**Compact autonomous floor scrubber**

**Who it's for**
- Small shops, clinics and schools, whose staff now mop by hand. The robot sweeps, scrubs and dries hard floors by itself.
- We sell through dealers, who train the users and do repairs with ordinary hand tools.

**Volume and cost**
- 2,000 a year.
- Build cost up to €3,500, so that dealers can sell below €9,000.

**Cleaning**
- Sweeps and dries a path of at least 430 mm, and scrubs at least 300 mm of it.
- Picks up crumbs and small litter in the same pass.
- Carries 10 L of clean water and takes all of it back. One fill lasts at least 60 minutes.
- Works at 0.45 m/s or more on open floor.

**Size and mass**
- Footprint up to 550 x 550 mm; parks under an 800 mm worktop.
- Turns round in a 750 mm aisle.
- Up to 65 kg without water.

**Power**
- 24 V, to suit the dealers' chargers; mean draw up to 400 W.
- 90 minutes on a charge.

**Floors**
- Wet, with detergent and grit; joints and shallow hollows.
- Climbs 2% by itself. Stands still on a 10% ramp without power, and one person can then free it and push it.

**Safety**
- IEC 60335-2-72 and IEC 63327.
- Doesn't drive off a stair. Stops when its front half touches something, and doesn't push it along.
- A stop button within reach of a standing person.

**Daily care**
- No tools for emptying, rinsing, or changing what scrubs and dries.
- No floor drain needed; nothing heavier than 15 kg to lift.

The designer's answer:

**What the aisle and the worktop leave**

I size everything for 75 kg: the 65 kg limit and 10 kg of water. In a 750 mm aisle I want 40 mm free on each side, so the machine must turn within a 670 mm circle. A steered front wheel would swing the tail out. Two driven wheels turn on the spot, and with their axle at mid-length both ends sweep about the same circle. A square-cornered bumper would still sweep 687 mm, so I cut its corners. It then sweeps 645.

On that footprint the volume has to go upward. The battery, tools and blower sit under a steel shelf at 342 mm, and the water stands above it. A fixed handle under an 800 mm worktop would be too low to push, so the handle draws up 200 mm.

**Ten litres, carried by hand**

One body for clean and dirty water could come to over 20 kg, if someone refills it before emptying it. I use two tanks side by side that lift out separately, each about 12 kg full. The dirty tank is the wider, as it also holds two standpipes and the float. At 0.15 L/min, 10 L lasts 67 minutes.

**Sweeping and scrubbing with one brush**

A disc brush scrubs well but throws litter sideways. A 70 x 330 mm roller throws it back over a lip into a tray. Two 100 mm side brushes, 380 mm apart, bring dirt in from a 480 mm path. A motor in line with the roller would make the deck too wide, so it sits above and drives by a 3 mm pitch belt, 14 to 48 teeth: 2,750 rpm becomes 800, and 0.34 N m becomes 1.17.

Roller deck and squeegee must follow joints and hollows, so neither is fixed in height. Each hangs on two 12 mm hardened rods in long ball bushes, free to move 20 mm up and 5 mm down. Two springs press each tool down with 16 N apiece (0.87 N/mm x 18 mm). A self-locking actuator lifts it by a stirrup, in which its rod slides freely while the tool works. For a 6 kg deck that takes 59 N plus 63 N of spring at full lift, against 200 N rated.

The squeegee also rolls 1.5° on a pin, so that both blade tips stay down, and swings 5° in turns. Its wall rollers are the widest point, 486 mm over both.

**Five points on an uneven floor**

Two wheels and three rigid castors would leave a tyre hanging over a hollow. The rear castors are therefore sprung, with 75 N preload each. The front one is rigid, so that the nose doesn't dip in a stop. Pulling away on the level at 0.5 m/s² with the centre of mass at 0.4 m gives 75 x 0.5 x 0.4 = 15 N m. The rear preload resists with 150 N x 0.138 m = 21 N m, as the castors trail by 12 mm. A 2% climb adds 6 N m and uses up that margin, so it must start more gently there; its balance decides how gently.

On a 2% slope I count 15 N for the slope, 22 N rolling, about 25 N blade drag and 38 N to gather speed: 100 N. The roller turns the same way as the wheels, so it adds no drag. Two 60 W gearmotors rated at 6 N m on 127 mm tyres give 189 N, and 75 rpm gives 0.5 m/s. Their spring brakes hold 0.25 N m x 40 = 10 N m each, or 315 N together; a 10% ramp asks 74 N. A knob on the console frees both brakes by cable.

Each wheel stands 67 mm outside its side plate. At 370 N that bends the 3 mm plate with 25 N m. Three 12 mm tie rods round the motors join the two plates, so the moments cancel as about 400 N in the rods.

If the front castor jams against a step, the peak drive push is 2 x 15 / 0.0635 = 472 N. A 20 mm post takes it (472 N x 126 mm / 785 mm³ = 76 MPa, yield 240), braced by a folded channel under the deck.

**Seeing, touching, stopping**

Two corner lidars would see all round, but the cost limit allows one. It hangs in a slot at the nose, low enough to see table legs. A wedge with 45° flanks closes the slot behind it and leaves 270° free. Two cameras and five ultrasonic pairs cover what lies above and below its plane, and four drop sensors watch for edges.

The bumper is the last guard. It slides back 8 mm and 4 mm to each side, and its switches trip after 2 mm. From 0.1 m/s, stopping in the other 6 mm needs 0.1² / 0.012 = 0.8 m/s², before any delay. From 0.5 m/s it would need 21 m/s², which no tyre gives, so the robot slows to 0.1 m/s near anything. Sideways only 2 mm is left, or 2.5 m/s², so it must turn slower still. The stop button opens the motors' contactor and the brakes close, while the computer stays on.

**Power**

At 24 V, 25 Ah is 600 Wh, or 400 W for 90 minutes. My budget is 390 W: blower 180 (at 60%), roller 75, wheels 65, side brushes 20, water 5, electronics 45.

**What 2,000 a year pays for**

It pays for injection moulds, which covers, tanks and well need for their shapes. It doesn't pay for stamping dies, so the frame is laser-cut and folded S235, powder coated. Stainless is kept for wetted parts such as the brush deck, spray tube and suction pipe. The covers are ABS with 3 mm walls and draft. The bumper and its doors are PC-ABS, because they take the knocks. Shafts, rods and housings are turned from bar. Motors, actuators, bearings, castors, blower and sensors are bought.

**Leads, hoses and spills**

Leads from the front deck meet in one sealed box with keyed plugs, and one loom climbs from there. The roller motor's lead makes a wide loop, so that it bends gently as the deck lifts. Dirty water rises through a stretch hose and a bent steel pipe into the tank. In the bridge, a bare sheet edge 3 mm from the hose could chafe it, so a smooth acetal ring lines the hole. Spills round the tanks run into the well, and a hose takes them to the floor ahead of the squeegee.

**Building and servicing**

The side plates get their motors and axles first, then join the rear pan and tie rods. Front deck, brush deck, shelf with blower, lidar slot and bumper follow, then battery, squeegee lift, uprights and electronics. Covers, tanks and lid close it. The tools that the user removes go on after that: the squeegee on two knobs, its blades held by four thumb screws, then the roller, behind one knurled nut, and the tray, both through the bumper's right corner. The corner doors come last.

**Check against the brief**

Five changes that I ask for below, before release, aren't in the model yet: it still has the clean tank, well, lid and console at their old height, no touch stop above the bumper, only the 25 Ah battery, a tray magnet not yet sized for knocks, and the tank seals' first foam with no hold-down.

- Path: met. 480 mm swept and 476 mm dried against 430, 330 mm scrubbed against 300. The outer 75 mm on each side is only swept and dried.
- Litter: to be tested. The tray keeps only about 0.2 L, because it must pass the tyre on its way out, and its magnet may let go at a hard knock; its pull must be sized for that.
- Water: 10 L narrowly missed in use, as the clean tank holds that much only to its brim. Before release it must grow taller by at least half a litre, and the well, lid and console with it; the worktop leaves 90 mm for that. Taking all of it back is to be tested. Even 9.5 L lasts 63 minutes, if the pump's dose measures true.
- Speed: met, 0.5 m/s against 0.45.
- Size: met, about 500 x 486 x 710 mm with mop and hinges (limits 550, 550 and 800).
- Aisle: met. 645 mm, or 669 mm with the squeegee swung fully out.
- Mass: I budget 55 kg and estimate 57; to be weighed.
- Power: 24 V met; 390 W to be tested. The dealers must still confirm that their chargers suit lithium-ion.
- Run time: to be tested. 600 / 390 gives 92 minutes with no reserve, and full suction gives only about 70. Ageing eats that up, so a bigger battery must go in.
- 2% slope: the motors suffice, 189 N against 100. Holding on 10%: the brakes suffice. For both, tyre grip on a wet floor is to be tested. Pushing: to be tested.
- Standards, stair edges, and wet, gritty or uneven floors: to be tested. Drop sensors see 50 mm past the front castor; from 0.5 m/s that asks 2.5 m/s², so the cameras must spot stairs sooner.
- Touch stop: to be tested up to 235 mm, the bumper's height. Missed above it, where only cameras and ultrasonic sensors guard the front. Before release, all of the front half above the bumper, lid included, must stop the motors at a touch as the bumper does, and leave the cameras and sensors a clear view. How far it must give, and how a touch inside the slot is felt, has to be worked out.
- Stop button: met, on the console at about 680 mm (ISO 13850: 600 to 1,700).
- Care without tools: met for tanks, tray, roller and blades. The side brushes need a hex key.
- Repairs: hand tools suffice, except for pressed bearings, so axles and spindles must be sold assembled.
- Lifting: met, about 12 kg a tank against 15. Each tank can be carried to a sink, so no floor drain is needed.
- Cost: not costed, and must be before release. One lidar, folded mild steel and stock drives serve it.

One more weak spot remains. An empty tank presses only lightly on its foam seals, so they may leak air at first. Softer foam or a hold-down must cure that.

design.py (build123d, millimetres) builds the pieces and their assembly, and ends with product, the parts list, where each made piece names the folder of its shop programs. Its other words: bodies: what moves as one, the first standing still; joins: how the copies of a body hold; joints: a tree, each at 0 in the pose drawn; stops: copies that meet at the end of a range; couples: gears, screws, belts and cables; followers: pushed along until they touch; rolls: how it runs on the floor; springs: their two ends; cables: drawn only; order: each copy with the way it comes from, and how far; show: about six seconds of the product at work; along: threaded on before the wire is fixed; carries: the load of its use; yearly: how many are made in a year; spec: the ratings, loads, sizes and flows of such a product; drives: what moves each axis; tools: tool points with their payload. Part 1 of 6:

FILE: design.py
"""Compact autonomous scrubber-dryer. It drives toward -y, +x is its left side, and the origin lies on the floor under the drive axle."""
import math
from bisect import bisect
from functools import cache

from build123d import *

X, Y, Z = Vector(1, 0, 0), Vector(0, 1, 0), Vector(0, 0, 1)
SIDES = (1, -1)  # left, right
WALL = 3  # moulded covers
SEAM = 0.3  # between two covers
DRAFT = 1
PLATE, SHEET = 3, 2  # steel of the frame and of the brackets
EDGE_BREAK = 0.3  # of cut edges that a hand meets
COVE, ROOT = WALL / 2, 1  # radii of a moulding's inside corners: between walls, and at ribs and thin walls
CLEAR = {3: 3.4, 4: 4.5, 5: 5.5, 6: 6.6, 8: 9}  # clearance holes
PITCH = {3: 0.5, 4: 0.7, 5: 0.8, 6: 1, 8: 1.25}
BOSS_D, PILOT = 8.4, 3.3  # for 4.2 thread-forming screws
CLINCH_HOLE, CLINCH_D = {4: 5.4, 5: 6.4}, {4: 7.9, 5: 8.7}  # press nuts
SEAT_TIGHT, SPINDLE_TIGHT = 0.005, 0.004  # of a bearing's seats, on the radius

# Hull: the one surface that all upper covers are cut from. Tables are (z, size) or (y, size).
HULL_FOOT, HULL_TOP = 30, 720
HULL_HALF = [(30, 240), (230, 240), (300, 238.5), (400, 236.5), (470, 234.5), (560, 230), (660, 223), (720, 217)]
HULL_FRONT = [(30, 236), (230, 236), (300, 235.5), (400, 234), (470, 229.5), (560, 222), (660, 209.5), (720, 200)]
HULL_BACK = [(30, 239), (230, 238), (300, 237.5), (400, 236), (470, 235), (560, 233), (660, 229.5), (720, 227)]
WAIST_STEP = 4  # the body above the groove is this much narrower on each side
BAND_FOOT = [(-240, 110), (11, 134), (159, 160), (240, 174)]
BAND_HEAD = [(-240, 130), (11, 151), (159, 169), (240, 179)]
BAND_DEPTH = [(-240, 3.5), (150, 3.5), (240, 2)]
BELT_HOLLOW = [(-240, 3), (-150, 2.5), (-40, 0), (240, 0)]
BELT_CREASE = [(-236, 358), (-230, 359), (-222, 362), (-199, 373), (-163, 390), (-123, 404), (-54, 424), (0, 438), (54, 449), (119, 457), (158, 460), (240, 464)]
GROOVE = [(-240, 376), (-219, 376), (-211, 380), (-199, 387), (-163, 403), (-123, 417), (-55, 435), (0, 447), (54, 457), (119, 464), (158, 467), (240, 470)]
GROOVE_DEPTH = [(-240, 11), (-215, 13), (-170, 16), (-124, 16), (0, 11), (119, 6), (200, 5), (240, 3)]
SHELL_CREASE = [(-235, 393), (-226, 396), (-212, 406), (-195, 421), (-170, 438), (-124, 456), (-60, 466), (0, 469), (124, 473), (240, 477)]
SWOOSH = [(-235, 455), (-218, 470), (-205, 505), (-192, 542), (-165, 584), (-131, 609), (-66, 627), (3, 641), (91, 652), (240, 656)]
SWOOSH_DEPTH = [(-240, 0), (-208, 0), (-180, 2.5), (-120, 3), (-20, 2), (95, 0), (240, 0)]
SWOOSH_WIDTH = [(-240, 24), (-180, 26), (-120, 17), (0, 11), (240, 8)]
SHELL_TOP = [(-240, 658), (-202, 661.5), (-174, 664), (-129, 668), (-74, 672.5), (0, 676), (61, 677), (240, 677)]
BELT_FOOT = [(-240, 298), (-210, 299), (-126, 303), (0, 311), (148, 323), (240, 330)]
BELT_TUCK = 8  # the chamfer under the belt
BELT_SEAM_Y = -173  # the belt is parted from the side covers
REAR_SEAM_Y, CONSOLE_SEAM_Z = 158, 633
COVER_GATE_Z = 342  # the side covers are gated on their rear edge
GATE_ROOM = 9  # half the width of a hidden relief for a neighbour's gate mark
SHELL_SEAM = [(-123.5, 400), (-124, 456), (-129.5, 690)]  # between front shell and side panel
PANEL_END = [(119, 450), (124, 690)]
PILLAR_BEVEL = (9, 1.5)  # width and depth, along the pillar's edge behind the side panel and the lid
SKIRT = [(60, 55), (74, 57), (160, 67), (202, 71), (250, 78)]  # lower edge of side and rear covers

# Lidar slot
FLOOR_Z = 236
ROOF_Z, ROOF_RISE = 286, 0.03  # over the axle; it rises toward the nose
WEDGE = [(0, -122), (12, -122), (22, -115), (227, 83)]
SCOOP = [(238.5, 148, 323), (240, 104, 227), (228, 84, 284)]  # three corners of the facet behind the slot
LIDAR_Y, LIDAR_D, LIDAR_BODY, LIDAR_FOOT = -164, 44, 56, 241
LEDGE_Y, LEDGE_Z, LEDGE_GROOVE_X = -221, 227, 90  # of the floor, under the bumper's lip

# Face
SHIELD = dict(tip=(0, -232, 441.5), low=(106, -226.5, 471), mid=(120, -219, 583), top=(123, -208.5, 660), peak=(53, -210, 671), crown=(0, -210.5, 671),
              tip_in=(0, -234.5, 459), low_in=(92, -231, 484), mid_in=(103, -224, 574), top_in=(104, -216.5, 644), peak_in=(46, -216.5, 652), crown_in=(0, -216.5, 652),
              deep=(84, -197.5, 617), deep_peak=(45, -197.5, 621), deep_mid=(0, -197.5, 621), brow=(97, -219, 573), brow_mid=(0, -219, 573),
              sill=(93, -219, 539), sill_mid=(0, -219, 539), chin=(88, -226.5, 487), chin_mid=(0, -231, 463))
SHIELD_FACETS = ["tip low low_in tip_in", "low mid mid_in low_in", "mid top top_in mid_in", "top peak peak_in top_in", "peak crown crown_in peak_in",
                 "crown_in peak_in deep_peak deep_mid", "peak_in top_in deep deep_peak", "top_in mid_in deep", "mid_in brow deep", "deep brow deep_peak", "deep_peak brow brow_mid deep_mid",
                 "brow_mid brow sill sill_mid", "mid_in sill brow", "mid_in low_in chin sill", "sill_mid sill chin chin_mid", "chin_mid chin low_in tip_in"]
SHIELD_RIM = ["tip", "low", "mid", "top", "peak", "crown"]
CAMERA_Z, CAMERA_W, CAMERA_H = 556, 164, 28
TOP_CAMERA_W, TOP_CAMERA_Z = 18, (624, 650)
CHEVRON = [(0, 406), (105, 458), (106, 470.3), (0, 440.8)]
LIGHT_STRIP = [(152, 473, 4), (162, 449, 4), (186, 497, 150), (200, 556, 150), (199, 615, 5), (179, 597, 4), (177, 548, 120)]
LIGHT_FACET = [(146, 573, 0.2), (181, 566, 0.2), (181, 597, 1.2)]  # x, z, depth: leads into each light
SONAR_Z, SONAR_W, SONAR_H = 327, 48, 27
SONARS = {"nose": ((0, -228.5), 0), "corner": ((192, -212), 40), "side": ((224.5, -132), 90)}  # floor of the recess, angle from ahead
TEARDROP, TEARDROP_D = [(-196, 4), (-174.5, 0)], 30  # behind each corner sensor: y, depth
BADGE_Y, BADGE_Z, BADGE_D, BADGE_SEAT = 59, 391, 90, 234.6
LOCK_Y, LOCK_Z, LOCK_SEAT = -2, 657, 215

# Lid and console
LID_TOP = [(-240, 678), (-205, 688), (-185, 693), (-160, 697), (-130, 700), (-75, 703), (0, 704), (61, 704), (124, 703), (240, 698)]
LID_END, LID_PANEL_INSET, LID_PLAN_Z = 123, 30, 655
HINGE_Y, HINGE_Z, HINGE_X, HINGE_W, LID_SEAT, LID_SWING = 125, 705, 158, 28, 690, 100
CONSOLE_Y, CONSOLE_Z = 127, 701
CONSOLE_SLOPE = [(172, CONSOLE_Z), (232, 662)]
SCREEN_Y, SCREEN_W, SCREEN_H, SCREEN_T, SCREEN_TILT, SCREEN_GAP = -156, 128, 36, 18, 7, 1  # it stands flush in an open cut-out of the lid
REAR_PANEL = [(260, 600.6), (226, 600), (201, 573), (203, 470), (208, 311), (233, 289), (260, 288.5)]
MAIN_SWITCH_AT, CHARGE_SOCKET_AT = (0, 533), (-105, 100)  # x, z
RELEASE_X, RELEASE_DEPTH, RELEASE_TRAVEL = 80, 40, 12  # the knob that frees the brakes, beside the stop button
VENT_X, VENT_Z, EXHAUST_Y, EXHAUST_D = 98, 266, 214, 32  # vents on the left, the exhaust on the right

# Bumper
BUMPER_FOOT, BUMPER_TOP, BUMPER_RISE = 27, 235.5, 0.012  # its top falls toward the nose
BUMPER_END, BUMPER_LIP, BUMPER_TRAVEL = -16, 22, 8
FLANK_TRAVEL = 4  # a knock on a flank slides the bumper across its carrier
BUMPER_CORNER = [(204, -243), (224, -229), (238, -207), (240, 0)]
CORNER_BLEND = 0.3  # depth of the narrow flats that soften the corner's creases
DOOR_X, DOOR_Y, DOOR_TOP, DOOR_KNUCKLE, KNUCKLE_TOP, KNUCKLE_D = 162, -247, 119, 49, 141, 7
ARCH = [(-81, 20), (-81, 63), (-77, 85), (-64, 107), (-44, 124), (-17, 132), (0, 133)]
TRIM_W, DOOR_SWING, DOOR_TAPER, DOOR_FOOT_TAPER = 16, 184, 0.013, 0.007
ARCH_BEVEL = [(-81 - TRIM_W, 63), (-92.5, 89), (-75, 117.5), (-52, 138), (-20, 148), (0, 149)]

# Running gear
WHEEL_D, WHEEL_X, WHEEL_W, RIM_D, CAP_D = 127, 189, 36, 106, 31
AXLE_Z = WHEEL_D / 2
WHEEL_POCKET, WHEEL_WINDOW = [(6.5, 15), (16, 29.5), (8, 47)], [(0, 33), (13.5, 45.5)]  # halves; five of each
CASTOR_D, CASTOR_W, CASTOR_TRAIL, CASTOR_H, CASTOR_STEM = 50, 24, 12, 66, 15
REAR_CASTOR, FRONT_CASTOR_Y = (180, 126), -200
CASTOR_RISE = 12  # the rear pair is sprung; the front one is rigid, so that a stop doesn't dip the nose
BRUSH_X, BRUSH_Y, BRUSH_D, BRUSH_MOTOR_Z = 190, -193, 100, 48

# Frame
SPINE_X, SPINE_FRONT, SPINE_BACK = 140, -188, 215  # outside of the side plates
SPINE_IN, FLANGE_X, BOLT_X = SPINE_X - PLATE, 162, 152
PAN_Z, BRIDGE_Z, DECK_Z, SHELF_Z = CASTOR_H, 139, 156, 342  # undersides
DECK_TOP, SHELF_TOP = DECK_Z + PLATE, SHELF_Z + PLATE
PAN_X, SHELF_X, SHELF_FRONT = 222, 212, -208
DECK_FRONT, DECK_LIP_Z, CASTOR_OPENING = -215, 185, 52
POST_D, POST_L, POST_THREAD = 20, DECK_Z - CASTOR_H, (18, 21)  # of the front castor
CHANNEL_X, CHANNEL_FOOT_X, CHANNEL_BACK, CHANNEL_FLOOR = 20, 43, -100, 126  # braces the post; inside sizes
UPRIGHT_X, FRONT_UPRIGHT_Y, REAR_UPRIGHT_Y, UPRIGHT_LIP_Y = 180, -190, 124, 207
RAIL_ZS, RAIL_T, PEG_YS, PEG_D = (495, LOCK_Z), 4, (-90, 85), 11
ROOF_FLANGE_Z, CARRIER_Y, CARRIER_Z, CARRIER_TOP = 306, -228, 198, 216
BUMPER_ROD_X, CARRIER_X, CARRIER_FOOT = 160, 204, 92
CATCH_AT, MAGNET_D, MAGNET_H = (-150, 112), 6, 3  # y, z of the two magnets that shut a door
SHELF_GROMMETS, LOOM_GROMMETS, BRIDGE_GROMMET = [(60, -149), (-60, -149)], [(x, 178) for x in (72, 30, -30, -72)], (-70, 208)
TIE_RODS, TIE_D, TIE_THREAD = [(-21, 37), (21, 37), (0, 99)], 12, (13, 15.5)  # y, z: round the motors, so that the two wheels' seats brace each other
KEYHOLE_SLIDE, KEYHOLE_D = 12, 21  # the side covers slide back so far and lift off
BUTTON_D, BUTTON_L, BUTTON_HEAD, BUTTON_BORE = 9, PLATE + 0.5, (17, 2), 4.3
LOCATING, FLOATING = 0.6, 3  # play of a button across its slot: two slots place a cover, and the others only hold it in

# Drive, measured along the axle from the side plate
MOTOR_PCD, MOTOR_PILOT, MOTOR_SHAFT, MOTOR_L = 44, 32, 12, 132
KEY_W, KEY_L, KEY_DEPTHS, KEY_Z = 4, 16, (2.5, 1.8), 9.5  # DIN 6885 A; in the shaft, in the axle
AXLE_D, AXLE_L, AXLE_COLLAR, COLLAR_D, AXLE_SET, AXLE_PIN, KEY_HOLE = 12, 76.7, 26, 24, 10, 61.5, 7
HOUSING_L, HOUSING_FLANGE, BEARING_ZS, BEARING_W = 58, 5, (AXLE_COLLAR, 42), 8
HOUSING_PILOT = 1.1  # it shares the side plate's bore with the motor's pilot, and stays 0.4 short of it
HUB_FLOOR, HUB_BORE = 28, 12.05  # the floor: from the wheel's inner side

# Lifts: heights above the tool's top
LIFT, FLOAT, SAG = 18, 20, 5  # at work each actuator runs SAG past its stirrup, and the springs press the tool on the floor
ROD_D, ROD_SHOULDER_D, ROD_X = 12, 15, 100
GUIDE_RISE, STIRRUP_H, STIRRUP_X = 78, 28, 29
BUSH_D, BUSH_L, BUSH_FLANGE, BUSH_HOLE, BUSH_SEAT = 21, 57, 6, 16, 1.9
BUSH_REACH = (BUSH_L - BUSH_FLANGE) / 2  # on each side of a flange that stands in the middle
SEAT_WASHER, END_WASHER = 2.5, 1.5  # they keep the stops off the bushes' seals
ROD_L, SPRING_L = GUIDE_RISE + BUSH_REACH + SAG, GUIDE_RISE - BUSH_FLANGE - BUSH_REACH - SEAT_WASHER
SPRING_D, SPRING_WIRE, SPRING_FREE = 20, 1.5, 62  # 16 N as fitted
PLUNGER_COLLAR, CASTOR_SPRING_D, CASTOR_WIRE, CASTOR_SPRING_L, CASTOR_FREE = 4, 22, 2.5, 44, 57  # 75 N as fitted, 5.8 N/mm
PLUNGER_RISE = CASTOR_SPRING_L + SEAT_WASHER + BUSH_FLANGE
PLUNGER_L = PLUNGER_RISE - BUSH_FLANGE + BUSH_L
YOKE_Z, YOKE_H, YOKE_W = CASTOR_H + PLUNGER_COLLAR + PLUNGER_RISE, 49.5, 60  # holds a rear castor's bush at both ends
BUFFER_WIRE, BUFFER_L, BUFFER_FREE = 1.2, SPINE_FRONT - BUSH_FLANGE - SEAT_WASHER - CARRIER_Y - PLATE, 45
DECK_LIFT, SQUEEGEE_LIFT = Vector(0, -77, DECK_Z - GUIDE_RISE), Vector(0, 166, BRIDGE_Z - GUIDE_RISE)

# Brush deck
ROLLER_Y, ROLLER_D, ROLLER_L = -118, 70, 330
ROLLER_Z = ROLLER_D / 2
HOOD_X, HOOD_FRONT, HOOD_BACK, HOOD_TOP = 170, -160, -64, DECK_LIFT.Z
END_X = HOOD_X + PLATE
BELT_PITCH, BELT_TEETH, BELT_W, BELT_X, BELT_SPAN, PULLEY_TEETH = 3, 80, 9, 187.4, 71.7, (48, 14)  # HTD 3M
ROLLER_MOTOR_Z, PULLEY_X, PULLEY_SET, COVER_X, BELT_TAKE_UP = ROLLER_Z + BELT_SPAN, END_X + 1, 3.5, 197, 2
SPINDLE_D, SPINDLE_HEX, SPINDLE_IN, SPINDLE_OUT = 8, 12, (-38, -41), (23, 3)  # from the end plate's inner face
SPRAY_AT, SPRAY_D, SPRAY_BORE, SPRAY_INLET, ELBOW_X = (-150, 67), 8, 4, -191, -198  # y, z
DROP_GROMMET, FLANK_GROMMET = (92, -175), (120, -175)
DECK_GROMMETS = [(BRUSH_X, BRUSH_Y), (-BRUSH_X, BRUSH_Y), (ELBOW_X, SPRAY_AT[0]), *((s * x, y) for x, y in (DROP_GROMMET, FLANK_GROMMET) for s in SIDES)]
HOPPER = [(-87.5, 12), (-87, 10), (-39, 10), (-50, 21), (-59.5, 35), (-66.5, 53.5), (-68.5, 56), (-79, 56), (-80.6, 32)]  # its back passes the tyre with the deck down
HOPPER_WALL, HOPPER_DRAINS = 2, range(-150, 151, 20)  # slots let the water out, ahead of the squeegee
LIP_FOOT, LIP_LEAN = (-86.3, 12), 17  # the roller throws the litter over the lip, which keeps 0.2 l of it
HOPPER_PULL, HOPPER_PIN, HOPPER_MAGNET, HOPPER_RIB = 50, (-74, 44), (-85, 66), (-72, 16, 42)  # the rib: y, from z to z
ARCH_D, IDLER_STUD, IDLER_PINS = ROLLER_D + 4, (ROLLER_Y, 84), [(ROLLER_Y + d, 77) for d in (-16, 16)]

# Squeegee
SQUEEGEE_X, BLADE_X, CORE_X, SQUEEGEE_FRONT, SQUEEGEE_BACK, SQUEEGEE_R = 228, 238, 196, 184, 226, 990
SQUEEGEE_FOOT, SQUEEGEE_TOP, BLADE = 12, 30, 2.5  # the blades stand so far free that the squeegee's 50 N folds them over
BEAM_TOP, SUCTION_Y, SUCTION_D, SWING_X = SQUEEGEE_TOP + PLATE, 204, 25, 60
SWING = 5  # as far as the rear castors leave room
ROCKER_TOP, ROCKER_Y, ROCKER_X, ROLL = BEAM_TOP + PLATE, 179, 57, 1.5  # it rocks on a pin, so that both ends of the blades stay on the floor
PIVOT_Z, PIVOT_D, PIVOT_BLOCK, PIVOT_PLAY, PIVOT_HEAD = 48, 10, (72, 25, 20), 0.4, (12, 3)  # the pin's head: across flats, height
SPIGOT_TOP, STUB_D, STUB_WALL, STUB_TOP = 46, 28, 1.2, 62  # the spigot leaves the hose's stub in less than the lift
HOSE_GUIDE = (33.5, 37.5, 43)  # bore, body, flange: lines the bridge's hole round the suction hose
WALL_ROLLER, WALL_ROLLER_D, ROLLER_STEM, MOP_X, MOP_W, MOP_H = (224, 194), 38, 3, 232, 20, 8

# Water and air
WELL_X, WELL_FRONT, WELL_BACK, WELL_Z, WELL_WALL = 179, -134, 121, 668, 3.2  # outside, under the top deck
WELL_FLOOR, UPSTAND, TAPER = SHELF_TOP + WELL_WALL, 5, 0.6
TANK_X, TANK_FRONT, TANK_BACK = WELL_X - WELL_WALL - 2, WELL_FRONT + WELL_WALL + 2, 111.5  # the open lid stands behind y 118
TANK_SLANT = [(TANK_X, 88, 20), (120, TANK_BACK, 20)]  # passes the hinges of the open lid
DIRTY, CLEAN = (-TANK_X, 16), (TANK_X, 21.5)  # x of a tank's outer and inner wall: nearly 11 l up to the float, and 10 l
TANK_FLOOR, TANK_TOP, TANK_BEAD, TANK_PLAY, STANDPIPE_TOP, BASKET_Z = 352, 676, 1.5, 0.4, 656, 590
TANK_MIDDLE, FLUTES, FLUTE_W, FLUTE_DEPTH = (TANK_FRONT + TANK_BACK) / 2, (-48, 32), 28, 9  # y of the flutes that stiffen the long walls
TANK_GASKET, TANK_COVER_Z = 4, TANK_TOP + 2.8  # the dirty tank's cover lies as the suction draws it down
GATE_RING, GATE_POCKET = 12, 0.8  # a ring round each tank's gate bears on the well, whose floor is sunk under the gate
TANK_LIFT = 335  # clear of the deck
BAIL_Z, BAIL_REACH, BAIL_T, BAIL_LEG, BAIL_GRIP, BAIL_PIN, BAIL_PLAY, BAIL_SWING = 687.5, 70, 11, 3.5, 20, (6, 12), 0.5, 94
BAIL_CLIP, EAR_HOLE = (4, 9.3), 6.1  # the clip: groove and outside; the pin lies loose in ear and bail
RIM_HALF, EAR_T, EAR_W = (TANK_BACK - TANK_FRONT) / 2 + TANK_BEAD, 4.4, 14
BAIL_HALF = RIM_HALF + BAIL_PLAY + BAIL_LEG  # the cover comes out between the legs of the raised bail
VACUUM_AT, RISER_AT, OUTLET_AT = (-60, 6), (-26, 70), (66, -24)
WELL_DRAIN, DRAIN_END, DRAIN_BORE, DRAIN_AT = (19, 20), 325, 5.3, (172, 176)  # spills leave by a hose on each side, ahead of the squeegee
BLOWER_TOP, MOUNT_H, SEAL_D, SEAL_H = 335, 15, 60, 10
PIPE_R, PIPE_Z, PIPE_END, PIPE_TOP, PIPE_GASKET = 40, 290, 235, SHELF_Z - 1.2, 1.5
PUMP_AT, VALVE_AT = (45, -112), (-45, -112)
WATER_Z = 195

# Electrics
BATTERY_Y, BATTERY_SIZE = 87, (260, 110, 150)
BOARD, BOARD_Z, BOARD_W, BOARD_H, BOARD_GAP = 1.6, 555, 180, 130, 5
BOARD_HOLES = [(u, v) for u in (-84, 0, 84) for v in (-59, 59)]
LIGHT_W, LIGHT_L, LIGHT_HOLE, LIGHT_PLUG, LIGHT_GAP = 14, 140, 60, 51, 4
LIGHTS = [(160, 530, -8), (-160, 530, 188), (0, 440, 90)]  # x, z, tilt
COMPUTER_Z, COMPUTER_SIZE, SERVO_AT, SERVO_DEPTH, CONTACTOR_AT, FUSE_AT = 412, (176, 38, 100), (-16, 420), 34, (82, 400), (70, 476)
JUNCTION_AT, JUNCTION_SIZE = (-23, -27), (114, 36, 24)
SIDE_BOX_AT, SIDE_BOX_SIZE = (191, -20), (20, 56, 20)  # on the shelf beside the well, where a hand reaches its plugs
LEVELS_AT, LEVEL_D, LEVEL_HEAD, LEVEL_GAP = [(135, 375), (-50, 618)], 20, 11, 0.5  # x, z: clean tank empty, dirty tank full; from the tank's wall
FRONT_DROP, SIDE_DROP = (100, -202, 62), (216, -39, DECK_Z)  # their seats: they see the floor 50 ahead of the castor, and 129 ahead of each tyre
DROP_EYE, DROP_TILT, DROP_SIZE = (-9, -15), 30, (14, 34)  # the eye: y, z from the seat
PLUG_L, POWER_PLUG_L, POWER_TAIL, SOCKET_H, PLUG_THREAD, PLUG_PITCH, LEAD_HOLE = 22, 20, (22, 0, 12), 3, 6, {8: 1, 16: 0.75, 23: 1}, 12
BATTERY_PLUG_L, BATTERY_TAIL = 30, (30, 0, 18)
HANDLE_Y, HANDLE_X, HANDLE_PULL, GRIP_W, GRIP_D, FINGER_ROOM = 141, 118, 200, 262, 22, 24
DRIP_Z, TRAY_Z, TRAY_RIM, TRAY_DRAIN = 686, 664, 688.5, (-100, 162)
BACK_Y = REAR_UPRIGHT_Y + PLATE  # the face that the electrics are screwed to


def mirrored(*points):
    return [(s * x, *rest) for s in SIDES for x, *rest in points]


def around(count, radius, start=0):
    return [(radius * math.cos(a := math.radians(start + 360 * k / count)), radius * math.sin(a)) for k in range(count)]


# Where the covers are screwed
BELT_SCREWS = mirrored((45, SHELF_FRONT, 357), (108, SHELF_FRONT, 357))
UPPER_SIDE_SCREWS, LOWER_SIDE_SCREWS = [(SHELF_X, y, 366) for y in (-80, 135)], [(PAN_X, y, 90) for y in (102, 136)]
PILLAR_SPACER = 20
PILLAR_SCREW = (UPRIGHT_X, 143, 590)  # holds the top of the side cover
BUTTONS = [*((p, END_WASHER) for p in UPPER_SIDE_SCREWS), *((p, SHEET) for p in LOWER_SIDE_SCREWS), (PILLAR_SCREW, END_WASHER + PILLAR_SPACER)]  # each with what lies between frame and boss
SHELL_SCREWS = mirrored((134, FRONT_UPRIGHT_Y, 510), (146, FRONT_UPRIGHT_Y, 635))
SHIELD_SCREWS = mirrored((62, FRONT_UPRIGHT_Y, 520), (112, FRONT_UPRIGHT_Y, 625))
BUMPER_SCREWS = mirrored((60, CARRIER_Y, CARRIER_Z), (186, CARRIER_Y, CARRIER_Z), (60, CARRIER_Y, 104))
REAR_SCREWS = mirrored((158, SPINE_BACK, 110), (158, SPINE_BACK, 262), (164, UPRIGHT_LIP_Y, 617))
PANEL_SCREWS = mirrored((164, UPRIGHT_LIP_Y, 380), (164, UPRIGHT_LIP_Y, 560))
ROOF_SCREWS = mirrored((121, -135, ROOF_FLANGE_Z), (121, -45, ROOF_FLANGE_Z))
FLOOR_SCREWS = mirrored((36, -92.5, FLOOR_Z), (180, 46.5, FLOOR_Z))
LIDAR_SCREWS = mirrored((36, LIDAR_Y, ROOF_FLANGE_Z))
HINGE_SCREWS = mirrored(*((HINGE_X + d, HINGE_Y + 13, CONSOLE_Z) for d in (-8, 8)))
LID_SCREWS = mirrored(*((HINGE_X, HINGE_Y - d, LID_SEAT) for d in (17, 47)))

# Where the frame and its units are screwed
DECK_BOLTS = mirrored(*((BOLT_X, y, DECK_Z) for y in (-164, -64)))
PAN_BOLTS = mirrored(*((BOLT_X, y, PAN_Z) for y in (50, 88, 164, 193)))
SHELF_BOLTS = mirrored(*((BOLT_X, y, SHELF_TOP) for y in (-135, -40, 60, 190)))
BRIDGE_BOLTS = [(SPINE_X, y, BRIDGE_Z + 16) for y in (184, 198)]
YOKE_BOLTS = [(SPINE_X, REAR_CASTOR[1] + u, YOKE_Z + YOKE_H / 2 + v) for u in (-22, 22) for v in (-9, 9)]
CHANNEL_BOLTS = mirrored(*((35, y, DECK_Z) for y in (-194, -152, -110)))
FRONT_FOOT_BOLTS, REAR_FOOT_BOLTS = (mirrored((30, y, SHELF_TOP), (125, y, SHELF_TOP)) for y in (-176, 141))
RAIL_BOLT_YS = (-178, -166, 140, 154)
MOTOR_BOLTS, BRUSH_MOTOR_BOLTS, ACTUATOR_BOLTS = around(4, MOTOR_PCD / 2, 45), around(4, 14, 45), [(u, v) for u in (-15.5, 15.5) for v in (-15.5, 15.5)]
ROLLER_MOTOR_BOLTS, SPINDLE_BOLTS = around(4, 19, 45), around(3, 17.5, 270)
BRACKET_BOLTS = [(-40, v) for v in (-11, 11)]  # from the brush's axis
HOOD_BOLTS = [(s * HOOD_X, ROLLER_Y + d, z) for s, z in zip(SIDES, (65, 89)) for d in (-19, 19)]
COVER_BOLTS = [(ROLLER_Y - 22, 13), (ROLLER_Y + 22, 13), (ROLLER_Y + 29.5, 92)]
CORE_SCREWS, MOP_SCREWS = mirrored((125, 195), (170, 195)), mirrored((150, 227))
CORE_HOLE = 5.2  # for the M4 thumb screws, wide enough for the scatter of the moulded core's length
BATTERY_BOLTS = mirrored(*((100, BATTERY_Y + d, PAN_Z) for d in (-40, 40)))
BLOWER_CLOCK = 33
BLOWER_MOUNTS = [(VACUUM_AT[0] + u, VACUUM_AT[1] + v) for u, v in around(3, 66, BLOWER_CLOCK)]
PIPE_BOLTS, COUPLING_BOLTS = ([(x + s * reach, y) for s in SIDES] for (x, y), reach in ((RISER_AT, 39), (OUTLET_AT, 25)))
PUMP_BOLTS, VALVE_BOLTS = ([(x + reach, y + d) for d in (-24, 24)] for (x, y), reach in ((PUMP_AT, 30), (VALVE_AT, 0)))
JUNCTION_BOLTS = [(JUNCTION_AT[0] + 51 * s, JUNCTION_AT[1] + 22 * s) for s in SIDES]
SIDE_BOX_BOLTS = [(0, 33 * s) for s in SIDES]
DROP_EARS = [(0, 12 * s) for s in SIDES]
BUSH_BOLTS = [(0, s * BUSH_HOLE) for s in SIDES]  # fore and aft, against the drag
SWITCH_BOLTS = [(y, CARRIER_TOP - PLATE / 2) for y in (-172, -160)]
SWITCH_T, SWITCH_TIP, SWITCH_BACK = 10, -198, -154  # thickness; y of a bumper switch's two ends
WELL_BOLTS = mirrored((120, -90), (120, 90))
SCREEN_BOLTS = mirrored((55, 0))
CAMERA_BOLTS = [*mirrored((45, CAMERA_Z)), (0, TOP_CAMERA_Z[0] + 3.5), (0, TOP_CAMERA_Z[1] - 3.5)]
COMPUTER_BOLTS = mirrored((80, COMPUTER_Z + 12), (80, COMPUTER_Z + 88))
HANDLE_BOLTS = mirrored((HANDLE_X + 22, 420), (HANDLE_X + 22, 640))
SERVO_BOLTS, CONTACTOR_BOLTS, FUSE_BOLTS = ([(x + u * s, z + v * s) for s in SIDES] for (x, z), u, v in ((SERVO_AT, 70, 0), (CONTACTOR_AT, 0, 27), (FUSE_AT, 26, 0)))
UNIT_BOLTS = HANDLE_BOLTS + SERVO_BOLTS + CONTACTOR_BOLTS + FUSE_BOLTS


# ---------------------------------------------------------------- features

def cut(*tools):
    add(list(tools), mode=Mode.SUBTRACT)


def keep(tool):
    add(tool, mode=Mode.INTERSECT)


def read(table, x):
    """The value at x of a smooth curve through the table's rows that never overshoots them."""
    xs, ys = zip(*table)
    x = min(max(x, xs[0]), xs[-1])
    rates = [(d - b) / (c - a) for (a, b), (c, d) in zip(table, table[1:])]
    slopes = [rates[0], *(2 * p * q / (p + q) if p * q > 0 else 0 for p, q in zip(rates, rates[1:])), rates[-1]]
    k = min(bisect(xs, x), len(xs) - 1) - 1
    h = xs[k + 1] - xs[k]
    t = (x - xs[k]) / h
    return (1 + 2 * t) * (1 - t) ** 2 * ys[k] + t * (1 - t) ** 2 * h * slopes[k] + t * t * (3 - 2 * t) * ys[k + 1] + t * t * (t - 1) * h * slopes[k + 1]


def curve(table, start, end, lift=0, count=24):
    """Points of a table from start to end, which outline() draws as one curve."""
    return [(u := start + (end - start) * k / count, read(table, u) + lift) for k in range(count + 1)]


def outline(corners):
    """A closed wire on XY through corners (u, v), rounded corners (u, v, radius) and curves [(u, v), ...]."""
    ends = [(Vector(c[0]), Vector(c[-1])) if isinstance(c, list) else (Vector(c[:2]),) * 2 for c in corners]
    runs = []
    for k, c in enumerate(corners):
        here = ends[k][0]
        if isinstance(c, list):
            runs.append((*ends[k], Edge.make_spline([Vector(p) for p in c])))
        elif len(c) > 2 and c[2]:
            a, b = (ends[k - 1][1] - here).normalized(), (ends[(k + 1) % len(ends)][0] - here).normalized()
            half = math.acos(a.dot(b)) / 2
            p, q = here + a * (c[2] / math.tan(half)), here + b * (c[2] / math.tan(half))
            runs.append((p, q, Edge.make_three_point_arc(p, here + (a + b).normalized() * (c[2] / math.sin(half) - c[2]), q)))
        else:
            runs.append((here, here, None))
    edges = []
    for (_, end, edge), (start, _, _) in zip(runs, runs[1:] + runs[:1]):
        edges += [edge] * (edge is not None) + ([Edge.make_line(end, start)] if (start - end).length > 1e-6 else [])
    return Wire(edges)


def inset(corners, by):
    """The same corners, moved inward."""
    points = [Vector(c[:2]) for c in corners]
    turn = math.copysign(1, sum(a.cross(b).Z for a, b in zip(points, points[1:] + points[:1])))
    moved = []
    for c, before, here, after in zip(corners, points[-1:] + points, points, points[1:] + points[:1]):
        a, b = (here - before).normalized(), (after - here).normalized()
        p = here + Z.cross(a + b) * (turn * by / (1 + a.dot(b)))
        moved.append((p.X, p.Y, *(max(r - by * turn * math.copysign(1, a.cross(b).Z), 0.2) for r in c[2:] if r)))
    return moved


def rect(u0, u1, v0, v1, radius=0):
    return [(u0, v0, radius), (u1, v0, radius), (u1, v1, radius), (u0, v1, radius)]


def centred(at, w, h, radius=2):
    return rect(at[0] - w / 2, at[0] + w / 2, at[1] - h / 2, at[1] + h / 2, radius)


def slot(length, width, u=0, v=0):
    return rect(u - length / 2, u + length / 2, v - width / 2, v + width / 2, min(length, width) / 2)


def both(half):
    """A symmetric outline from its half."""
    return [*half, *((-c[0], *c[1:]) for c in half[::-1] if c[0])]


def across(axis, at):
    """The sketch plane across an axis: (y, z) on "x", (x, z) on "y", (x, y) on "z"."""
    return {"x": Plane((at, 0, 0), Y, X), "y": Plane((0, at, 0), X, -Y), "z": Plane((0, 0, at), X, Z)}[axis]


def blend(axis, *levels):
    """A ruled loft through levels (place along the axis, corners)."""
    return Solid.make_loft([across(axis, at) * outline(corners) for at, corners in levels], ruled=True)


def prism(axis, corners, start, end, draft=0):
    """An outline extruded from start to end; with draft it narrows toward the end."""
    if draft:
        return blend(axis, (start, corners), (end, inset(corners, abs(end - start) * math.tan(math.radians(draft)))))
    return Solid.extrude(across(axis, start) * Face(outline(corners)), {"x": X, "y": Y, "z": Z}[axis] * (end - start))


def block(x0, x1, y0, y1, z0, z1):
    return prism("z", rect(x0, x1, y0, y1), z0, z1)


def rod(at, way, d, length, draft=0):
    """A cylinder from a point; with draft it narrows toward its far end."""
    plane = Plane(origin=at, z_dir=way)
    if draft:
        return Solid.make_cone(d / 2, d / 2 - length * math.tan(math.radians(draft)), length, plane)
    return Solid.make_cylinder(d / 2, length, plane)


def holes(points, way, d, reach=PLATE + 1):
    """Through holes in a wall that lies within reach of the points."""
    cut(*(rod(Vector(p) - way * reach, way, d, 2 * reach) for p in points))


def laid(axis, at, points):
    """Points (u, v) of a sketch plane, in space."""
    return [across(axis, at).from_local_coords(p) for p in points]


def on(point, way=Z, x_way=None):
    """The place at a point whose z runs along way."""
    return Plane(origin=point, x_dir=x_way, z_dir=way).location


def disc(d, z0, z1, at=(0, 0), draft=0):
    return rod((*at, z0), Z * (z1 - z0), d, abs(z1 - z0), draft)


def hexagon(flats):
    return around(6, flats / math.sqrt(3))


def turned(profile):
    """A profile (radius, z) revolved about Z."""
    return Solid.revolve(across("y", 0) * Face(outline(profile)), 360, Axis.Z)


def ring(bore, d, z0, z1):
    return turned(rect(bore / 2, d / 2, z0, z1))


def folded(axis, path, thickness, start, end):
    """Sheet metal that follows a path, with its thickness to the path's left and an inner bend radius of one thickness."""
    points = [Vector(p) for p in path]
    ways = [(b - a).normalized() for a, b in zip(points, points[1:])]
    near, far = [], []
    for p, a, b in zip(points, ways[:1] + ways, ways + ways[-1:]):
        q, turn = p + Z.cross(a + b) * (thickness / (1 + a.dot(b))), round(a.cross(b).Z)
        near.append((p.X, p.Y, {1: 2, 0: 0, -1: 1}[turn] * thickness))
        far.append((q.X, q.Y, {1: 1, 0: 0, -1: 2}[turn] * thickness))
    return prism(axis, near + far[::-1], start, end)


def corners_of(solid, hollow=True):
    """The edges where a solid's faces meet in a sharp inside corner, or in an outside one."""
    seen, found = {}, ShapeList()
    for face in solid.faces():
        for edge in face.edges():
            normal = face.normal_at(edge @ 0.5)
            if edge in seen and normal.cross(edge % 0.5).dot(seen[edge]) * (1 if hollow else -1) > 0.5:
                found.append(edge)
            seen[edge] = normal
    return found


def coved(room, radius, axis, *levels):
    """A room that is to be cut, with the edges of its floor rounded; levels: where that lies along the axis."""
    return room.fillet(radius, room.edges().filter_by_position(axis, min(levels) - 0.01, max(levels) + 0.01))


def paired(*solids):
    """The solids and their mirror images."""
    return [*solids, *(s.mirror(Plane.YZ) for s in solids)]


def opposite(left):
    with BuildPart() as right:
        add(left)
        mirror(about=Plane.YZ, mode=Mode.REPLACE)
    return right.part


def surface(solid, at, way):
    """Where a line from a point last leaves the solid, and the normal there."""
    return max(solid.find_intersection_points(Axis(at, way)), key=lambda hit: hit[0].dot(way))


def distance(solid, at, way):
    return (surface(solid, at, way)[0] - Vector(at)).dot(way)


def rooted(at, way, d, skin, draft=0.6):
    """A round post from a point into the wall whose outside is skin."""
    post = rod(at, way, d, distance(skin, at, way) + d, -draft)
    for aside in (Z, -Z) if way.Z == 0 else (Y, -Y):
        point, normal = surface(skin, Vector(at) + aside * d * 0.4, way)
        post = post.split(Plane(point - way * (WALL - 1 - 0.2 * sum(aside)), z_dir=normal), Keep.BOTTOM)
    return post


def bosses(points, way, skin):
    """Screw bosses that start at the points and end in the wall."""
    add([rooted(p, way, BOSS_D, skin) for p in points])
    cut(*(rod(Vector(p) - way, way, PILOT + 0.1, distance(skin, p, way) - 1, 0.6) for p in points))


def keyholes(points, play):
    """For the side covers' buttons, in a wall across x on each side."""
    for x, y, z in mirrored(*points):
        cut(prism("x", slot(KEYHOLE_SLIDE + BUTTON_D + play, BUTTON_D + play, y + KEYHOLE_SLIDE / 2, z), x - PLATE, x + PLATE))
        holes([(x, y + KEYHOLE_SLIDE, z)], X, KEYHOLE_D)


def screw_wells(points, way, skin):
    """Wells for M4 screws that go in from outside; their floors lie on the frame at the points."""
    add([rooted(p, way, 14, skin, DRAFT) for p in points])
    cut(*(rod(Vector(p) + way * WALL, way, 9.4, 40, -DRAFT) for p in points), *(rod(Vector(p) - way, way, CLEAR[4], WALL + 2) for p in points))


# ---------------------------------------------------------------- the hull

STATIONS = sorted({*range(34), *(k + 0.5 for k in (11, 12, 13, 20, 21, 22))})  # round the plan from behind, closer at the front corners


def plan(station, z, step=0):
    """A point of the hull's plan at a height, and the inward normal there, each as x + yj."""
    half, front, back = read(HULL_HALF, z) - step, read(HULL_FRONT, z), read(HULL_BACK, z)
    frame = both([(0, back), (70, back), (140, back), (half - 46, back - 1), (half - 15, back - 13), (half - 3.5, back - 42), (half - 0.8, 160), (half, 115), (half, 60), (half - 0.5, 0),
                  (half - 2.5, -60), (half - 6, -122), (half - 9, 55 - front), (half - 19, 20 - front), (half - 51, 5.5 - front), (135, 2.5 - front), (72, -front), (0, -front)])
    a, b, c, d = (complex(*frame[(int(station) + k) % len(frame)]) for k in (-1, 0, 1, 2))
    point, way = ((a + 23 * b + 23 * c + d) / 48, d + 5 * c - 5 * b - a) if station % 1 else ((a + 4 * b + c) / 6, c - a)
    return point, way / abs(way) * -1j


def level(value):
    return value if callable(value) else (lambda y: read(value, y)) if isinstance(value, list) else (lambda y: value)


def rail(height, depth=0, wall=0, step=0):
    """Points of a line round the hull; its height and its depth under the hull are numbers, tables or functions of y."""
    height, depth, points = level(height), level(depth), []
    for station in STATIONS:
        z = height(0)
        for _ in range(6):
            p, inward = plan(station, z, step)
            z = height((p + inward * depth(p.imag)).imag)
        p += inward * (depth(p.imag) + wall)
        points.append(Vector(p.real, p.imag, z))
    return points


def closed(points, start=0):
    marks = [*STATIONS[start:], *(s + 34 for s in STATIONS[:start + 1])]
    return Wire([Edge.make_spline(points[start:] + points[:start], periodic=True, parameters=marks)])


def lofted(bands, start=0):
    """The faces through bands of rails, smooth within a band and creased between two, and their first and last rail."""
    wires = [[closed(r, start) for r in band] for band in bands]
    return [f for band in wires for f in Shell.make_loft(band, ruled=len(band) == 2).faces()], wires[0][0], wires[-1][-1]


def skinned(*bands, start=0):
    faces, foot, top = lofted(bands, start)
    return Solid(Shell([Face(foot), *faces, Face(top)])).fix()


def between(a, b, share):
    return lambda y: level(a)(y) * (1 - share) + level(b)(y) * share


@cache
def hull_bands(wall):
    foot, under, over, slot_line = rail(HULL_FOOT, 2, wall), rail(BAND_FOOT, BAND_DEPTH, wall), rail(BAND_HEAD, 0, wall), rail(ROOF_Z - 6, 0, wall)
    belt = [rail(between(ROOF_Z - 6, BELT_CREASE, share), between(0, BELT_HOLLOW, depth), wall) for share, depth in ((0.3, 0.25), (0.65, 1))]
    belt_crease, groove, crease = rail(BELT_CREASE, 0, wall), rail(GROOVE, GROOVE_DEPTH, wall), rail(SHELL_CREASE, 0, wall, WAIST_STEP)
    swoosh_foot = lambda y: read(SWOOSH, y) - read(SWOOSH_WIDTH, y)
    cheek = [rail(between(SHELL_CREASE, swoosh_foot, share), between(0, SWOOSH_DEPTH, share ** 2), wall, WAIST_STEP) for share in (0.33, 0.67)]
    hollow, swoosh = rail(swoosh_foot, SWOOSH_DEPTH, wall, WAIST_STEP), rail(SWOOSH, 0, wall, WAIST_STEP)
    brow = [rail(between(SWOOSH, HULL_TOP, share), 0, wall, WAIST_STEP) for share in (0.33, 0.67, 1)]
    return [[foot, under], [under, over], [over, rail(225, 0, wall), slot_line], [slot_line, *belt, belt_crease], [belt_crease, groove], [groove, crease], [crease, *cheek, hollow], [hollow, swoosh], [swoosh, *brow]]


NOSE = len(STATIONS) // 2  # the covers behind are cut from a hull whose faces close at the nose


@cache
def hull(wall=0, start=0):
    return skinned(*hull_bands(wall), start=start)


@cache
def shell(outer=0, inner=WALL, start=0):
    (outside, foot, top), (inside, inner_foot, inner_top) = lofted(hull_bands(outer), start), lofted(hull_bands(inner), start)
    return Solid(Shell([Face(foot, [inner_foot]), *outside, *inside, Face(top, [inner_top])])).fix()


def roof_z(y):
    return ROOF_Z - ROOF_RISE * y


@cache
def tuck(wall=0):
    """All that stays above the chamfer under the belt."""
    crease, edge = rail(BELT_FOOT, 0, wall), rail(roof_z, BELT_TUCK, wall)
    outside, below = [a + (a - b) * 0.5 for a, b in zip(crease, edge)], [b + (b - a) * 0.9 for a, b in zip(crease, edge)]
    return skinned([[Vector(p.X, p.Y, FLOOR_Z - 10) for p in below], below], [below, outside], [outside, [Vector(p.X, p.Y, HULL_TOP + 10) for p in outside]])


def sonar_plane(name, side=1):
    (x, y), angle = SONARS[name]
    a = math.radians(angle * side)
    return Plane((side * x, y, SONAR_Z), (math.cos(a), math.sin(a), 0), (math.sin(a), -math.cos(a), 0))


def sonar_recess(plane, wall=0):
    return plane * blend("z", (-wall, slot(SONAR_W + 2 + wall, SONAR_H + 2 + wall)), (20, slot(SONAR_W + 42 + 3 * wall, SONAR_H + 30 + 2.5 * wall)))


def sonar_window(plane, pull):
    return Solid.extrude((plane * Face(outline(slot(40, 20)))).moved(Pos(pull * 2)), pull * -12)


def teardrop(wall=0):
    """The scoop behind the left corner sensor."""
    a, b = (Vector(distance(hull(), (0, y, SONAR_Z), X) - depth, y, SONAR_Z) for y, depth in TEARDROP)
    way = (b - a).normalized()
    return rod(a + way.cross(Z) * TEARDROP_D / 2 - way * 12, way, TEARDROP_D + 2 * wall, (b - a).length + 14)


def front_point(x, z, depth=0):
    return Vector(x, depth - distance(hull(), (x, 0, z), -Y), z)


# ---------------------------------------------------------------- covers

def shield_outline():
    return both([SHIELD[name][::2] for name in SHIELD_RIM])


@cache
def make_front_shell():
    y = SHELL_SEAM[1][0]
    mouth = [(distance(hull(), (0, v, z), X) - wall, z) for v, z, wall in ((-175, 400, 2.4), (y, 419, 2.5), (y, 456, 2.3), (-152, 575, 2.9), (y, 594, 3.3), (y, 612, 3.5), (y, 676, 2.3))]
    core = prism("y", both([(mouth[0][0], 360), *mouth]), y + 10, -250, 0.6)  # no wider than the shell's mouth, so that it draws
    with BuildPart() as part:
        add(hull() & prism("x", [(-240, GROOVE[0][1] + 1.1), curve(GROOVE, GROOVE[1][0], -110, 1.5, 34), curve(SHELL_TOP, -110, -240)], -250, 250))
        cut(hull(WALL) & core)
        cut(core & prism("x", [(-177, 380), (-100, 380), (-100, 459), (-150, 458)], -250, 250))
        cut(prism("x", [*((y - SEAM, z) for y, z in SHELL_SEAM), (-100, 690), (-100, 400)], -250, 250))
        opening = [(0, CHEVRON[0][1]), *CHEVRON[1:3], SHIELD["mid"][::2], SHIELD["top"][::2], (SHIELD["top"][0], 690)]
        cut(prism("y", inset(both(opening), -SEAM), -250, -180), *paired(prism("y", inset(LIGHT_STRIP, -SEAM), -250, -170)))
        cut(*paired(prism("y", [(166, 668), (175, 658), (196, 658), (203, 668)], -250, -150)))  # finger notches under the lid
        a, b, c = (front_point(*corner) for corner in LIGHT_FACET)
        cut(*paired(prism("y", [corner[:2] for corner in LIGHT_FACET], -250, -170).split(Plane(a, z_dir=(b - a).cross(c - a)), Keep.TOP)))
        bosses(SHELL_SCREWS, -Y, hull())
    return part.part


@cache
def make_left_panel():
    lock = Vector(UPRIGHT_X + RAIL_T, LOCK_Y, LOCK_Z)
    with BuildPart() as part:
        add(shell() & block(150, 250, -150, 140, 380, 700))
        keep(prism("x", [curve(GROOVE, -140, 130, 1.5), curve(SHELL_TOP, 130, -140)], 150, 250))
        keep(prism("x", [*SHELL_SEAM[::-1], (PANEL_END[0][0], 400), *PANEL_END], 150, 250))
        for peg in ((UPRIGHT_X, y, RAIL_ZS[0]) for y in PEG_YS):  # into the lower rail
            add(rooted(peg, X, PEG_D, hull()))
            cut(rod(Vector(peg) - X, X, PEG_D - 3.4, distance(hull(), peg, X) - 1.5, 0.6))
        add([rooted(lock, X, 10, hull()), rooted((LOCK_SEAT - 2.5, LOCK_Y, LOCK_Z), X, 16, hull())])
        cut(rod((LOCK_SEAT, LOCK_Y, LOCK_Z), X, 11.5, 10, -DRAFT), rod(lock - X, X, 5.4, 45, 0.6))
    return part.part


def make_right_panel():
    return opposite(make_left_panel())

def lens(corners, flange, start):
    with BuildPart() as part:
        add(shell(0, WALL + 0.6) & prism("y", inset(corners, -0.45), start, -250, 0.6))
        add(shell(WALL + 0.1, WALL + 1.3) & prism("y", inset(flange, -0.45), start, -250, 0.6))  # bonded behind the shell
    return part.part


@cache
def make_left_lens():
    return lens(LIGHT_STRIP, [(x - 2.6, z, r) for x, z, r in inset(LIGHT_STRIP, -3)], -172)


def make_right_lens():
    return opposite(make_left_lens())


def make_chevron_lens():
    (x, z), (_, tip) = CHEVRON[2:]
    return lens(both(CHEVRON), both([(0, 401), (x + 3, 455), (x + 3, z + 3 * (z - tip) / x), (0, tip)]), -186)


def facets(back):
    """The shield's faces, that far behind its outside."""
    faces = []
    for side in SIDES:
        for names in SHIELD_FACETS:
            p = [Vector(side * SHIELD[n][0], SHIELD[n][1] + back, SHIELD[n][2]) for n in names.split()]
            flat = len(p) == 3 or abs((p[1] - p[0]).cross(p[2] - p[0]).normalized().dot(p[3] - p[0])) < 1e-7
            faces.append(Face(Wire.make_polygon(p)) if flat else Face.make_surface_from_curves(Edge.make_line(p[0], p[1]), Edge.make_line(p[3], p[2])))
    return faces


def shield_body(front, back):
    rim = [Vector(p) for p in both([SHIELD[name] for name in SHIELD_RIM])]
    walls = [Face(Wire.make_polygon([a + Y * front, b + Y * front, b + Y * back, a + Y * back])) for a, b in zip(rim, rim[1:] + rim[:1])]
    return Solid(Shell([*facets(front), *walls, *facets(back)])).fix()


def camera_window(grow=0):
    return inset(rect(-CAMERA_W / 2, CAMERA_W / 2, CAMERA_Z - CAMERA_H / 2, CAMERA_Z + CAMERA_H / 2, 7), -grow)


def make_camera_shield():
    face = SHIELD["brow"][1]
    with BuildPart() as part:
        add(shield_body(0, WALL))
        bosses(SHIELD_SCREWS, -Y, shield_body(0, WALL))
        cut(prism("y", camera_window(SEAM), face - 5, face + 1.5), prism("y", camera_window(-3), face - 5, face + 5))
        cut(prism("y", rect(-TOP_CAMERA_W / 2, TOP_CAMERA_W / 2, *TOP_CAMERA_Z), -230, -180))
    return part.part


def make_camera_window():
    with BuildPart() as part:
        add(prism("y", camera_window(), SHIELD["brow"][1], SHIELD["brow"][1] + 1.5))
    return part.part


def make_sensor_belt():
    planes = [sonar_plane("nose"), sonar_plane("corner"), sonar_plane("corner", -1)]
    region = prism("x", [(-250, roof_z(-250)), (-160, roof_z(-160)), curve(GROOVE, -160, -240, 1.2), (-250, 375)], -250, 250)
    with BuildPart() as part:
        add(hull() & tuck() & region)
        cut(hull(WALL) & tuck(WALL + 1), block(-260, 260, BELT_SEAM_Y - SEAM / 2, 0, 250, 450))
        add([s & hull(WALL / 2) & block(-260, 260, -260, BELT_SEAM_Y - 2, 303, 351) for s in (*(sonar_recess(p, WALL) for p in planes), *paired(teardrop(WALL)))])
        cut(*(sonar_recess(p) for p in planes))
        cut(*paired(teardrop()))
        cut(*(sonar_window(p, -Y) for p in planes))
        cut(prism("x", [(-218, 376.5), (-222.7, 376.6), (-223.2, 377.5), (-218, 377.5)], -GATE_ROOM, GATE_ROOM))  # room for the front shell's gate mark
        bosses(BELT_SCREWS, -Y, hull())
    return part.part


@cache
def flank():
    """The left side of the hull with its scoop, the recess behind the bumper and the lip round the wheel."""
    a, b, c = (Vector(p) for p in SCOOP)
    scoop = prism("y", [(260, 207), (260, 340), (205, 340), (205, FLOOR_Z + 26)], -200, 170).split(Plane(a, z_dir=(b - a).cross(c - a)), Keep.BOTTOM)
    with BuildPart() as part:
        add(hull() & block(190, 260, -190, 175, 40, 650))
        cut(scoop - tuck())
        cut(prism("z", [(242, 16), (236, 2), (229, -3), (229, -60), (260, -60), (260, 16)], 100, FLOOR_Z + 5))
        add(Solid.make_cone(85, 73, 12, Plane((228, 0, AXLE_Z), z_dir=X)) & prism("z", [(220, 0), (250, 14), (250, 100), (220, 100)], 40, 150))
    return part.part


def pillar_bevel(edge, *heights):
    """What is taken off the left pillar's front edge; edge: its y at a height."""
    (width, depth), x = PILLAR_BEVEL, lambda z: read(HULL_HALF, z) - WAIST_STEP
    return blend("z", *((z, [(x(z) - depth - depth / width, edge(z) - 1), (x(z) + depth, edge(z) + 2 * width), (250, edge(z) + 2 * width), (250, edge(z) - 1)]) for z in heights))


@cache
def make_left_cover():
    arch = [(70 * math.sin(t), AXLE_Z + 70 * math.cos(t)) for t in (math.radians(a) for a in range(-22, 99, 10))]
    edge = [(BELT_SEAM_Y + SEAM / 2, roof_z(BELT_SEAM_Y)), (SCOOP[2][1], roof_z(SCOOP[2][1])), (81, FLOOR_Z), (-2, FLOOR_Z), (-2, 222), (arch[0][0], 222), arch, *SKIRT[1:2],
            (REAR_SEAM_Y, read(SKIRT, REAR_SEAM_Y)), (REAR_SEAM_Y, CONSOLE_SEAM_Z), (PANEL_END[1][0] - 0.6, CONSOLE_SEAM_Z), curve(GROOVE, PANEL_END[0][0] + 0.8, BELT_SEAM_Y + SEAM / 2, 1.2)]
    sonar, inside = sonar_plane("side"), flank().moved(Pos(-WALL / 2, 0, 0))
    with BuildPart() as part:
        add(flank() & prism("x", edge, 180, 260))
        cut(flank().moved(Pos(-WALL, 0, 0)))
        add(sonar_recess(sonar, WALL) & inside & block(200, 260, BELT_SEAM_Y + 2, 0, 303, 360))
        add(rod((BADGE_SEAT - WALL, BADGE_Y, BADGE_Z), X, BADGE_D + 6, WALL + 1, -DRAFT) & inside)
        cut(sonar_recess(sonar), rod((BADGE_SEAT, BADGE_Y, BADGE_Z), X, BADGE_D + 1, 10, -DRAFT))
        cut(sonar_window(sonar, X), pillar_bevel(lambda z: read([p[::-1] for p in PANEL_END], z) + 0.5, 465, 520, 580, 640))
        bosses([Vector(p) + X * stack for p, stack in BUTTONS], X, flank())
    return part.part


def make_right_cover():
    return opposite(make_left_cover())


def make_badge_ring():
    r = BADGE_D / 2
    with BuildPart() as part:
        add(turned([(r - 5.5, 0), (r, 0), (r - 0.2, 2), (r - 2, 3.8, 1.5), (r - 5.4, 3)]))
    return part.part


def make_badge_plate():
    with BuildPart() as part:
        with BuildSketch():
            Circle(BADGE_D / 2 - 5.7)
        extrude(amount=3)
    return part.part


def back_point(x, z):
    return Vector(x, distance(hull(0, NOSE), (x, 0, z), Y), z)


def panel_seat(at, d, hole):
    """A flat seat in the rear wall for a part with a panel nut; at: x, z."""
    face = back_point(*at) - Y * 0.6
    add(rod(face - Y * WALL, Y, d + 4, WALL - 1))
    cut(rod(face, Y, d, 5), rod(face - Y * 5, Y, hole, 10))


def make_rear_cover():
    with BuildPart() as part:
        add(shell(start=NOSE))
        keep(prism("x", [curve(SKIRT, REAR_SEAM_Y + SEAM, 250, count=6), (250, CONSOLE_SEAM_Z - 1), (REAR_SEAM_Y + SEAM, CONSOLE_SEAM_Z)], -250, 250))
        cut(prism("x", REAR_PANEL, -250, 250))
        screw_wells(REAR_SCREWS, Y, hull(0, NOSE))
        lip = distance(hull(0, NOSE), (0, REAR_SEAM_Y, COVER_GATE_Z), X) - 0.9
        cut(*paired(prism("y", rect(lip - 8, lip, COVER_GATE_Z - GATE_ROOM, COVER_GATE_Z + GATE_ROOM), REAR_SEAM_Y, REAR_SEAM_Y + 1.1, 3)))  # room for the side covers' gate marks
        cut(prism("y", rect(-GATE_ROOM, GATE_ROOM, 288, 292), 233, 236.8, 3))  # and for the rear panel's
        panel_seat(CHARGE_SOCKET_AT, 28, 20.3)
        cut(*(prism("y", slot(50, 4, VENT_X, VENT_Z - 9 * k), 220, 250) for k in range(5)))  # vents
        add(rooted((-VENT_X, EXHAUST_Y, VENT_Z), Y, EXHAUST_D, hull(0, NOSE)))  # takes the exhaust hose
        cut(rod((-VENT_X, EXHAUST_Y, VENT_Z), Y, EXHAUST_D - 4, 30, 0.6))
    return part.part


def make_rear_panel():
    with BuildPart() as part:
        add(shell(start=NOSE))
        keep(prism("x", inset(REAR_PANEL, SEAM), -250, 250))
        screw_wells(PANEL_SCREWS, Y, hull(0, NOSE))
        panel_seat(MAIN_SWITCH_AT, 28, 20.3)
    return part.part


def stop_plane():
    (y0, z0), (y1, z1) = CONSOLE_SLOPE
    return Plane((0, (y0 + y1) / 2 - 1, (z0 + z1) / 2 + (z0 - z1) / (y1 - y0)), X, (0, z0 - z1, y1 - y0))


def console_body(wall):
    (y0, z0), (y1, z1) = CONSOLE_SLOPE
    side = inset([(100, 600), (2 * y1 - y0, 600), (2 * y1 - y0, 2 * z1 - z0), (y0, z0, 25), (100, z0)], wall)
    shoulders = inset(both([(240, 590), (240, 664), (200, CONSOLE_Z + 3), (190, CONSOLE_Z + 12)]), wall)
    return hull(wall, NOSE) & prism("x", side, -250, 250) & prism("y", shoulders, 90, 300)


def handle_pocket(grow=0):
    return inset(rect(-GRIP_W / 2 - 1, GRIP_W / 2 + 1, HANDLE_Y - GRIP_D / 2 - 1, HANDLE_Y + GRIP_D / 2 + FINGER_ROOM, 5), -grow)


def make_console(drilled=True):
    with BuildPart() as part:
        add(console_body(0) & block(-250, 250, CONSOLE_Y - 2, 260, CONSOLE_SEAM_Z + SEAM, 720))
        cut(console_body(WALL), *paired(pillar_bevel(lambda z: CONSOLE_Y - 2, 630, 660, 695)))
        add(prism("z", handle_pocket(SHEET), CONSOLE_Z, DRIP_Z, DRAFT) & console_body(1))  # drips into the handle's tray
        cut(prism("z", handle_pocket(), CONSOLE_Z + 1, DRIP_Z - 1, DRAFT))
        holes(HINGE_SCREWS, Z, CLEAR[4])
        if drilled:
            cut(stop_plane() * rod((0, 0, -6), Z, 22.3, 12))  # standard 22 mm panel hole
            cut(stop_plane() * rod((RELEASE_X, 0, -6), Z, 20.3, 12))
    return part.part


# ---------------------------------------------------------------- lid

def lid_rail(depth, share, drop=0):
    """A line round the lid: share of the way from its lower edge to its top."""
    return [Vector(p.X, p.Y, between(SHELL_TOP, LID_TOP, share)(p.Y) - drop) for p in rail(LID_PLAN_Z, depth, 0, WAIST_STEP)]


def lid_plan(depth, start, end):
    return Solid.extrude(Face(closed([Vector(p.X, p.Y, start) for p in lid_rail(depth, 0)])), Z * (end - start))


def lid_sheet(top, bottom):
    return prism("x", [curve(LID_TOP, -215, 140, top), curve(LID_TOP, 140, -215, bottom)], -250, 250)


def lid_body(rails, bottom):
    flat = lambda points, z: [Vector(p.X, p.Y, z) for p in points]
    return skinned([flat(bottom, 640), bottom], *([[bottom, rails[0]]] if bottom is not rails[0] else []), rails, [rails[-1], flat(rails[-1], HULL_TOP)])


def make_lid_rim():
    bead = [lid_rail(*r) for r in ((0, 0.22), (1.2, 0.45), (5, 0.7), (12, 0.88), (21, 0.97), (LID_PANEL_INSET + 2, 1))]
    hollow = [lid_rail(*r) for r in ((2.2, -0.2), (3.5, 0.25), (6, 0.58, 1.5), (13, 0.88, 3.3), (21, 0.97, 2.6), (LID_PANEL_INSET + 4, 1, 3.2))]
    edge = prism("x", [curve(SHELL_TOP, -240, LID_END, 0.6), (LID_END - 0.5, 712), (-240, 712)], -250, 250)
    with BuildPart() as part:
        add(lid_body(bead, lid_rail(1.6, -0.2)) & edge)
        cut(lid_body(hollow, hollow[0]), lid_plan(LID_PANEL_INSET, 660, 730))
        cut(lid_plan(LID_PANEL_INSET - 7, 660, 730) & lid_sheet(-2.4, -15))  # seat of the lid's flange
        cut(prism("y", inset(shield_outline(), -0.6), -240, -190))
    return part.part


def screen_outline(grow=0):
    return inset(centred((0, 0), SCREEN_W, SCREEN_H, 4), -grow)
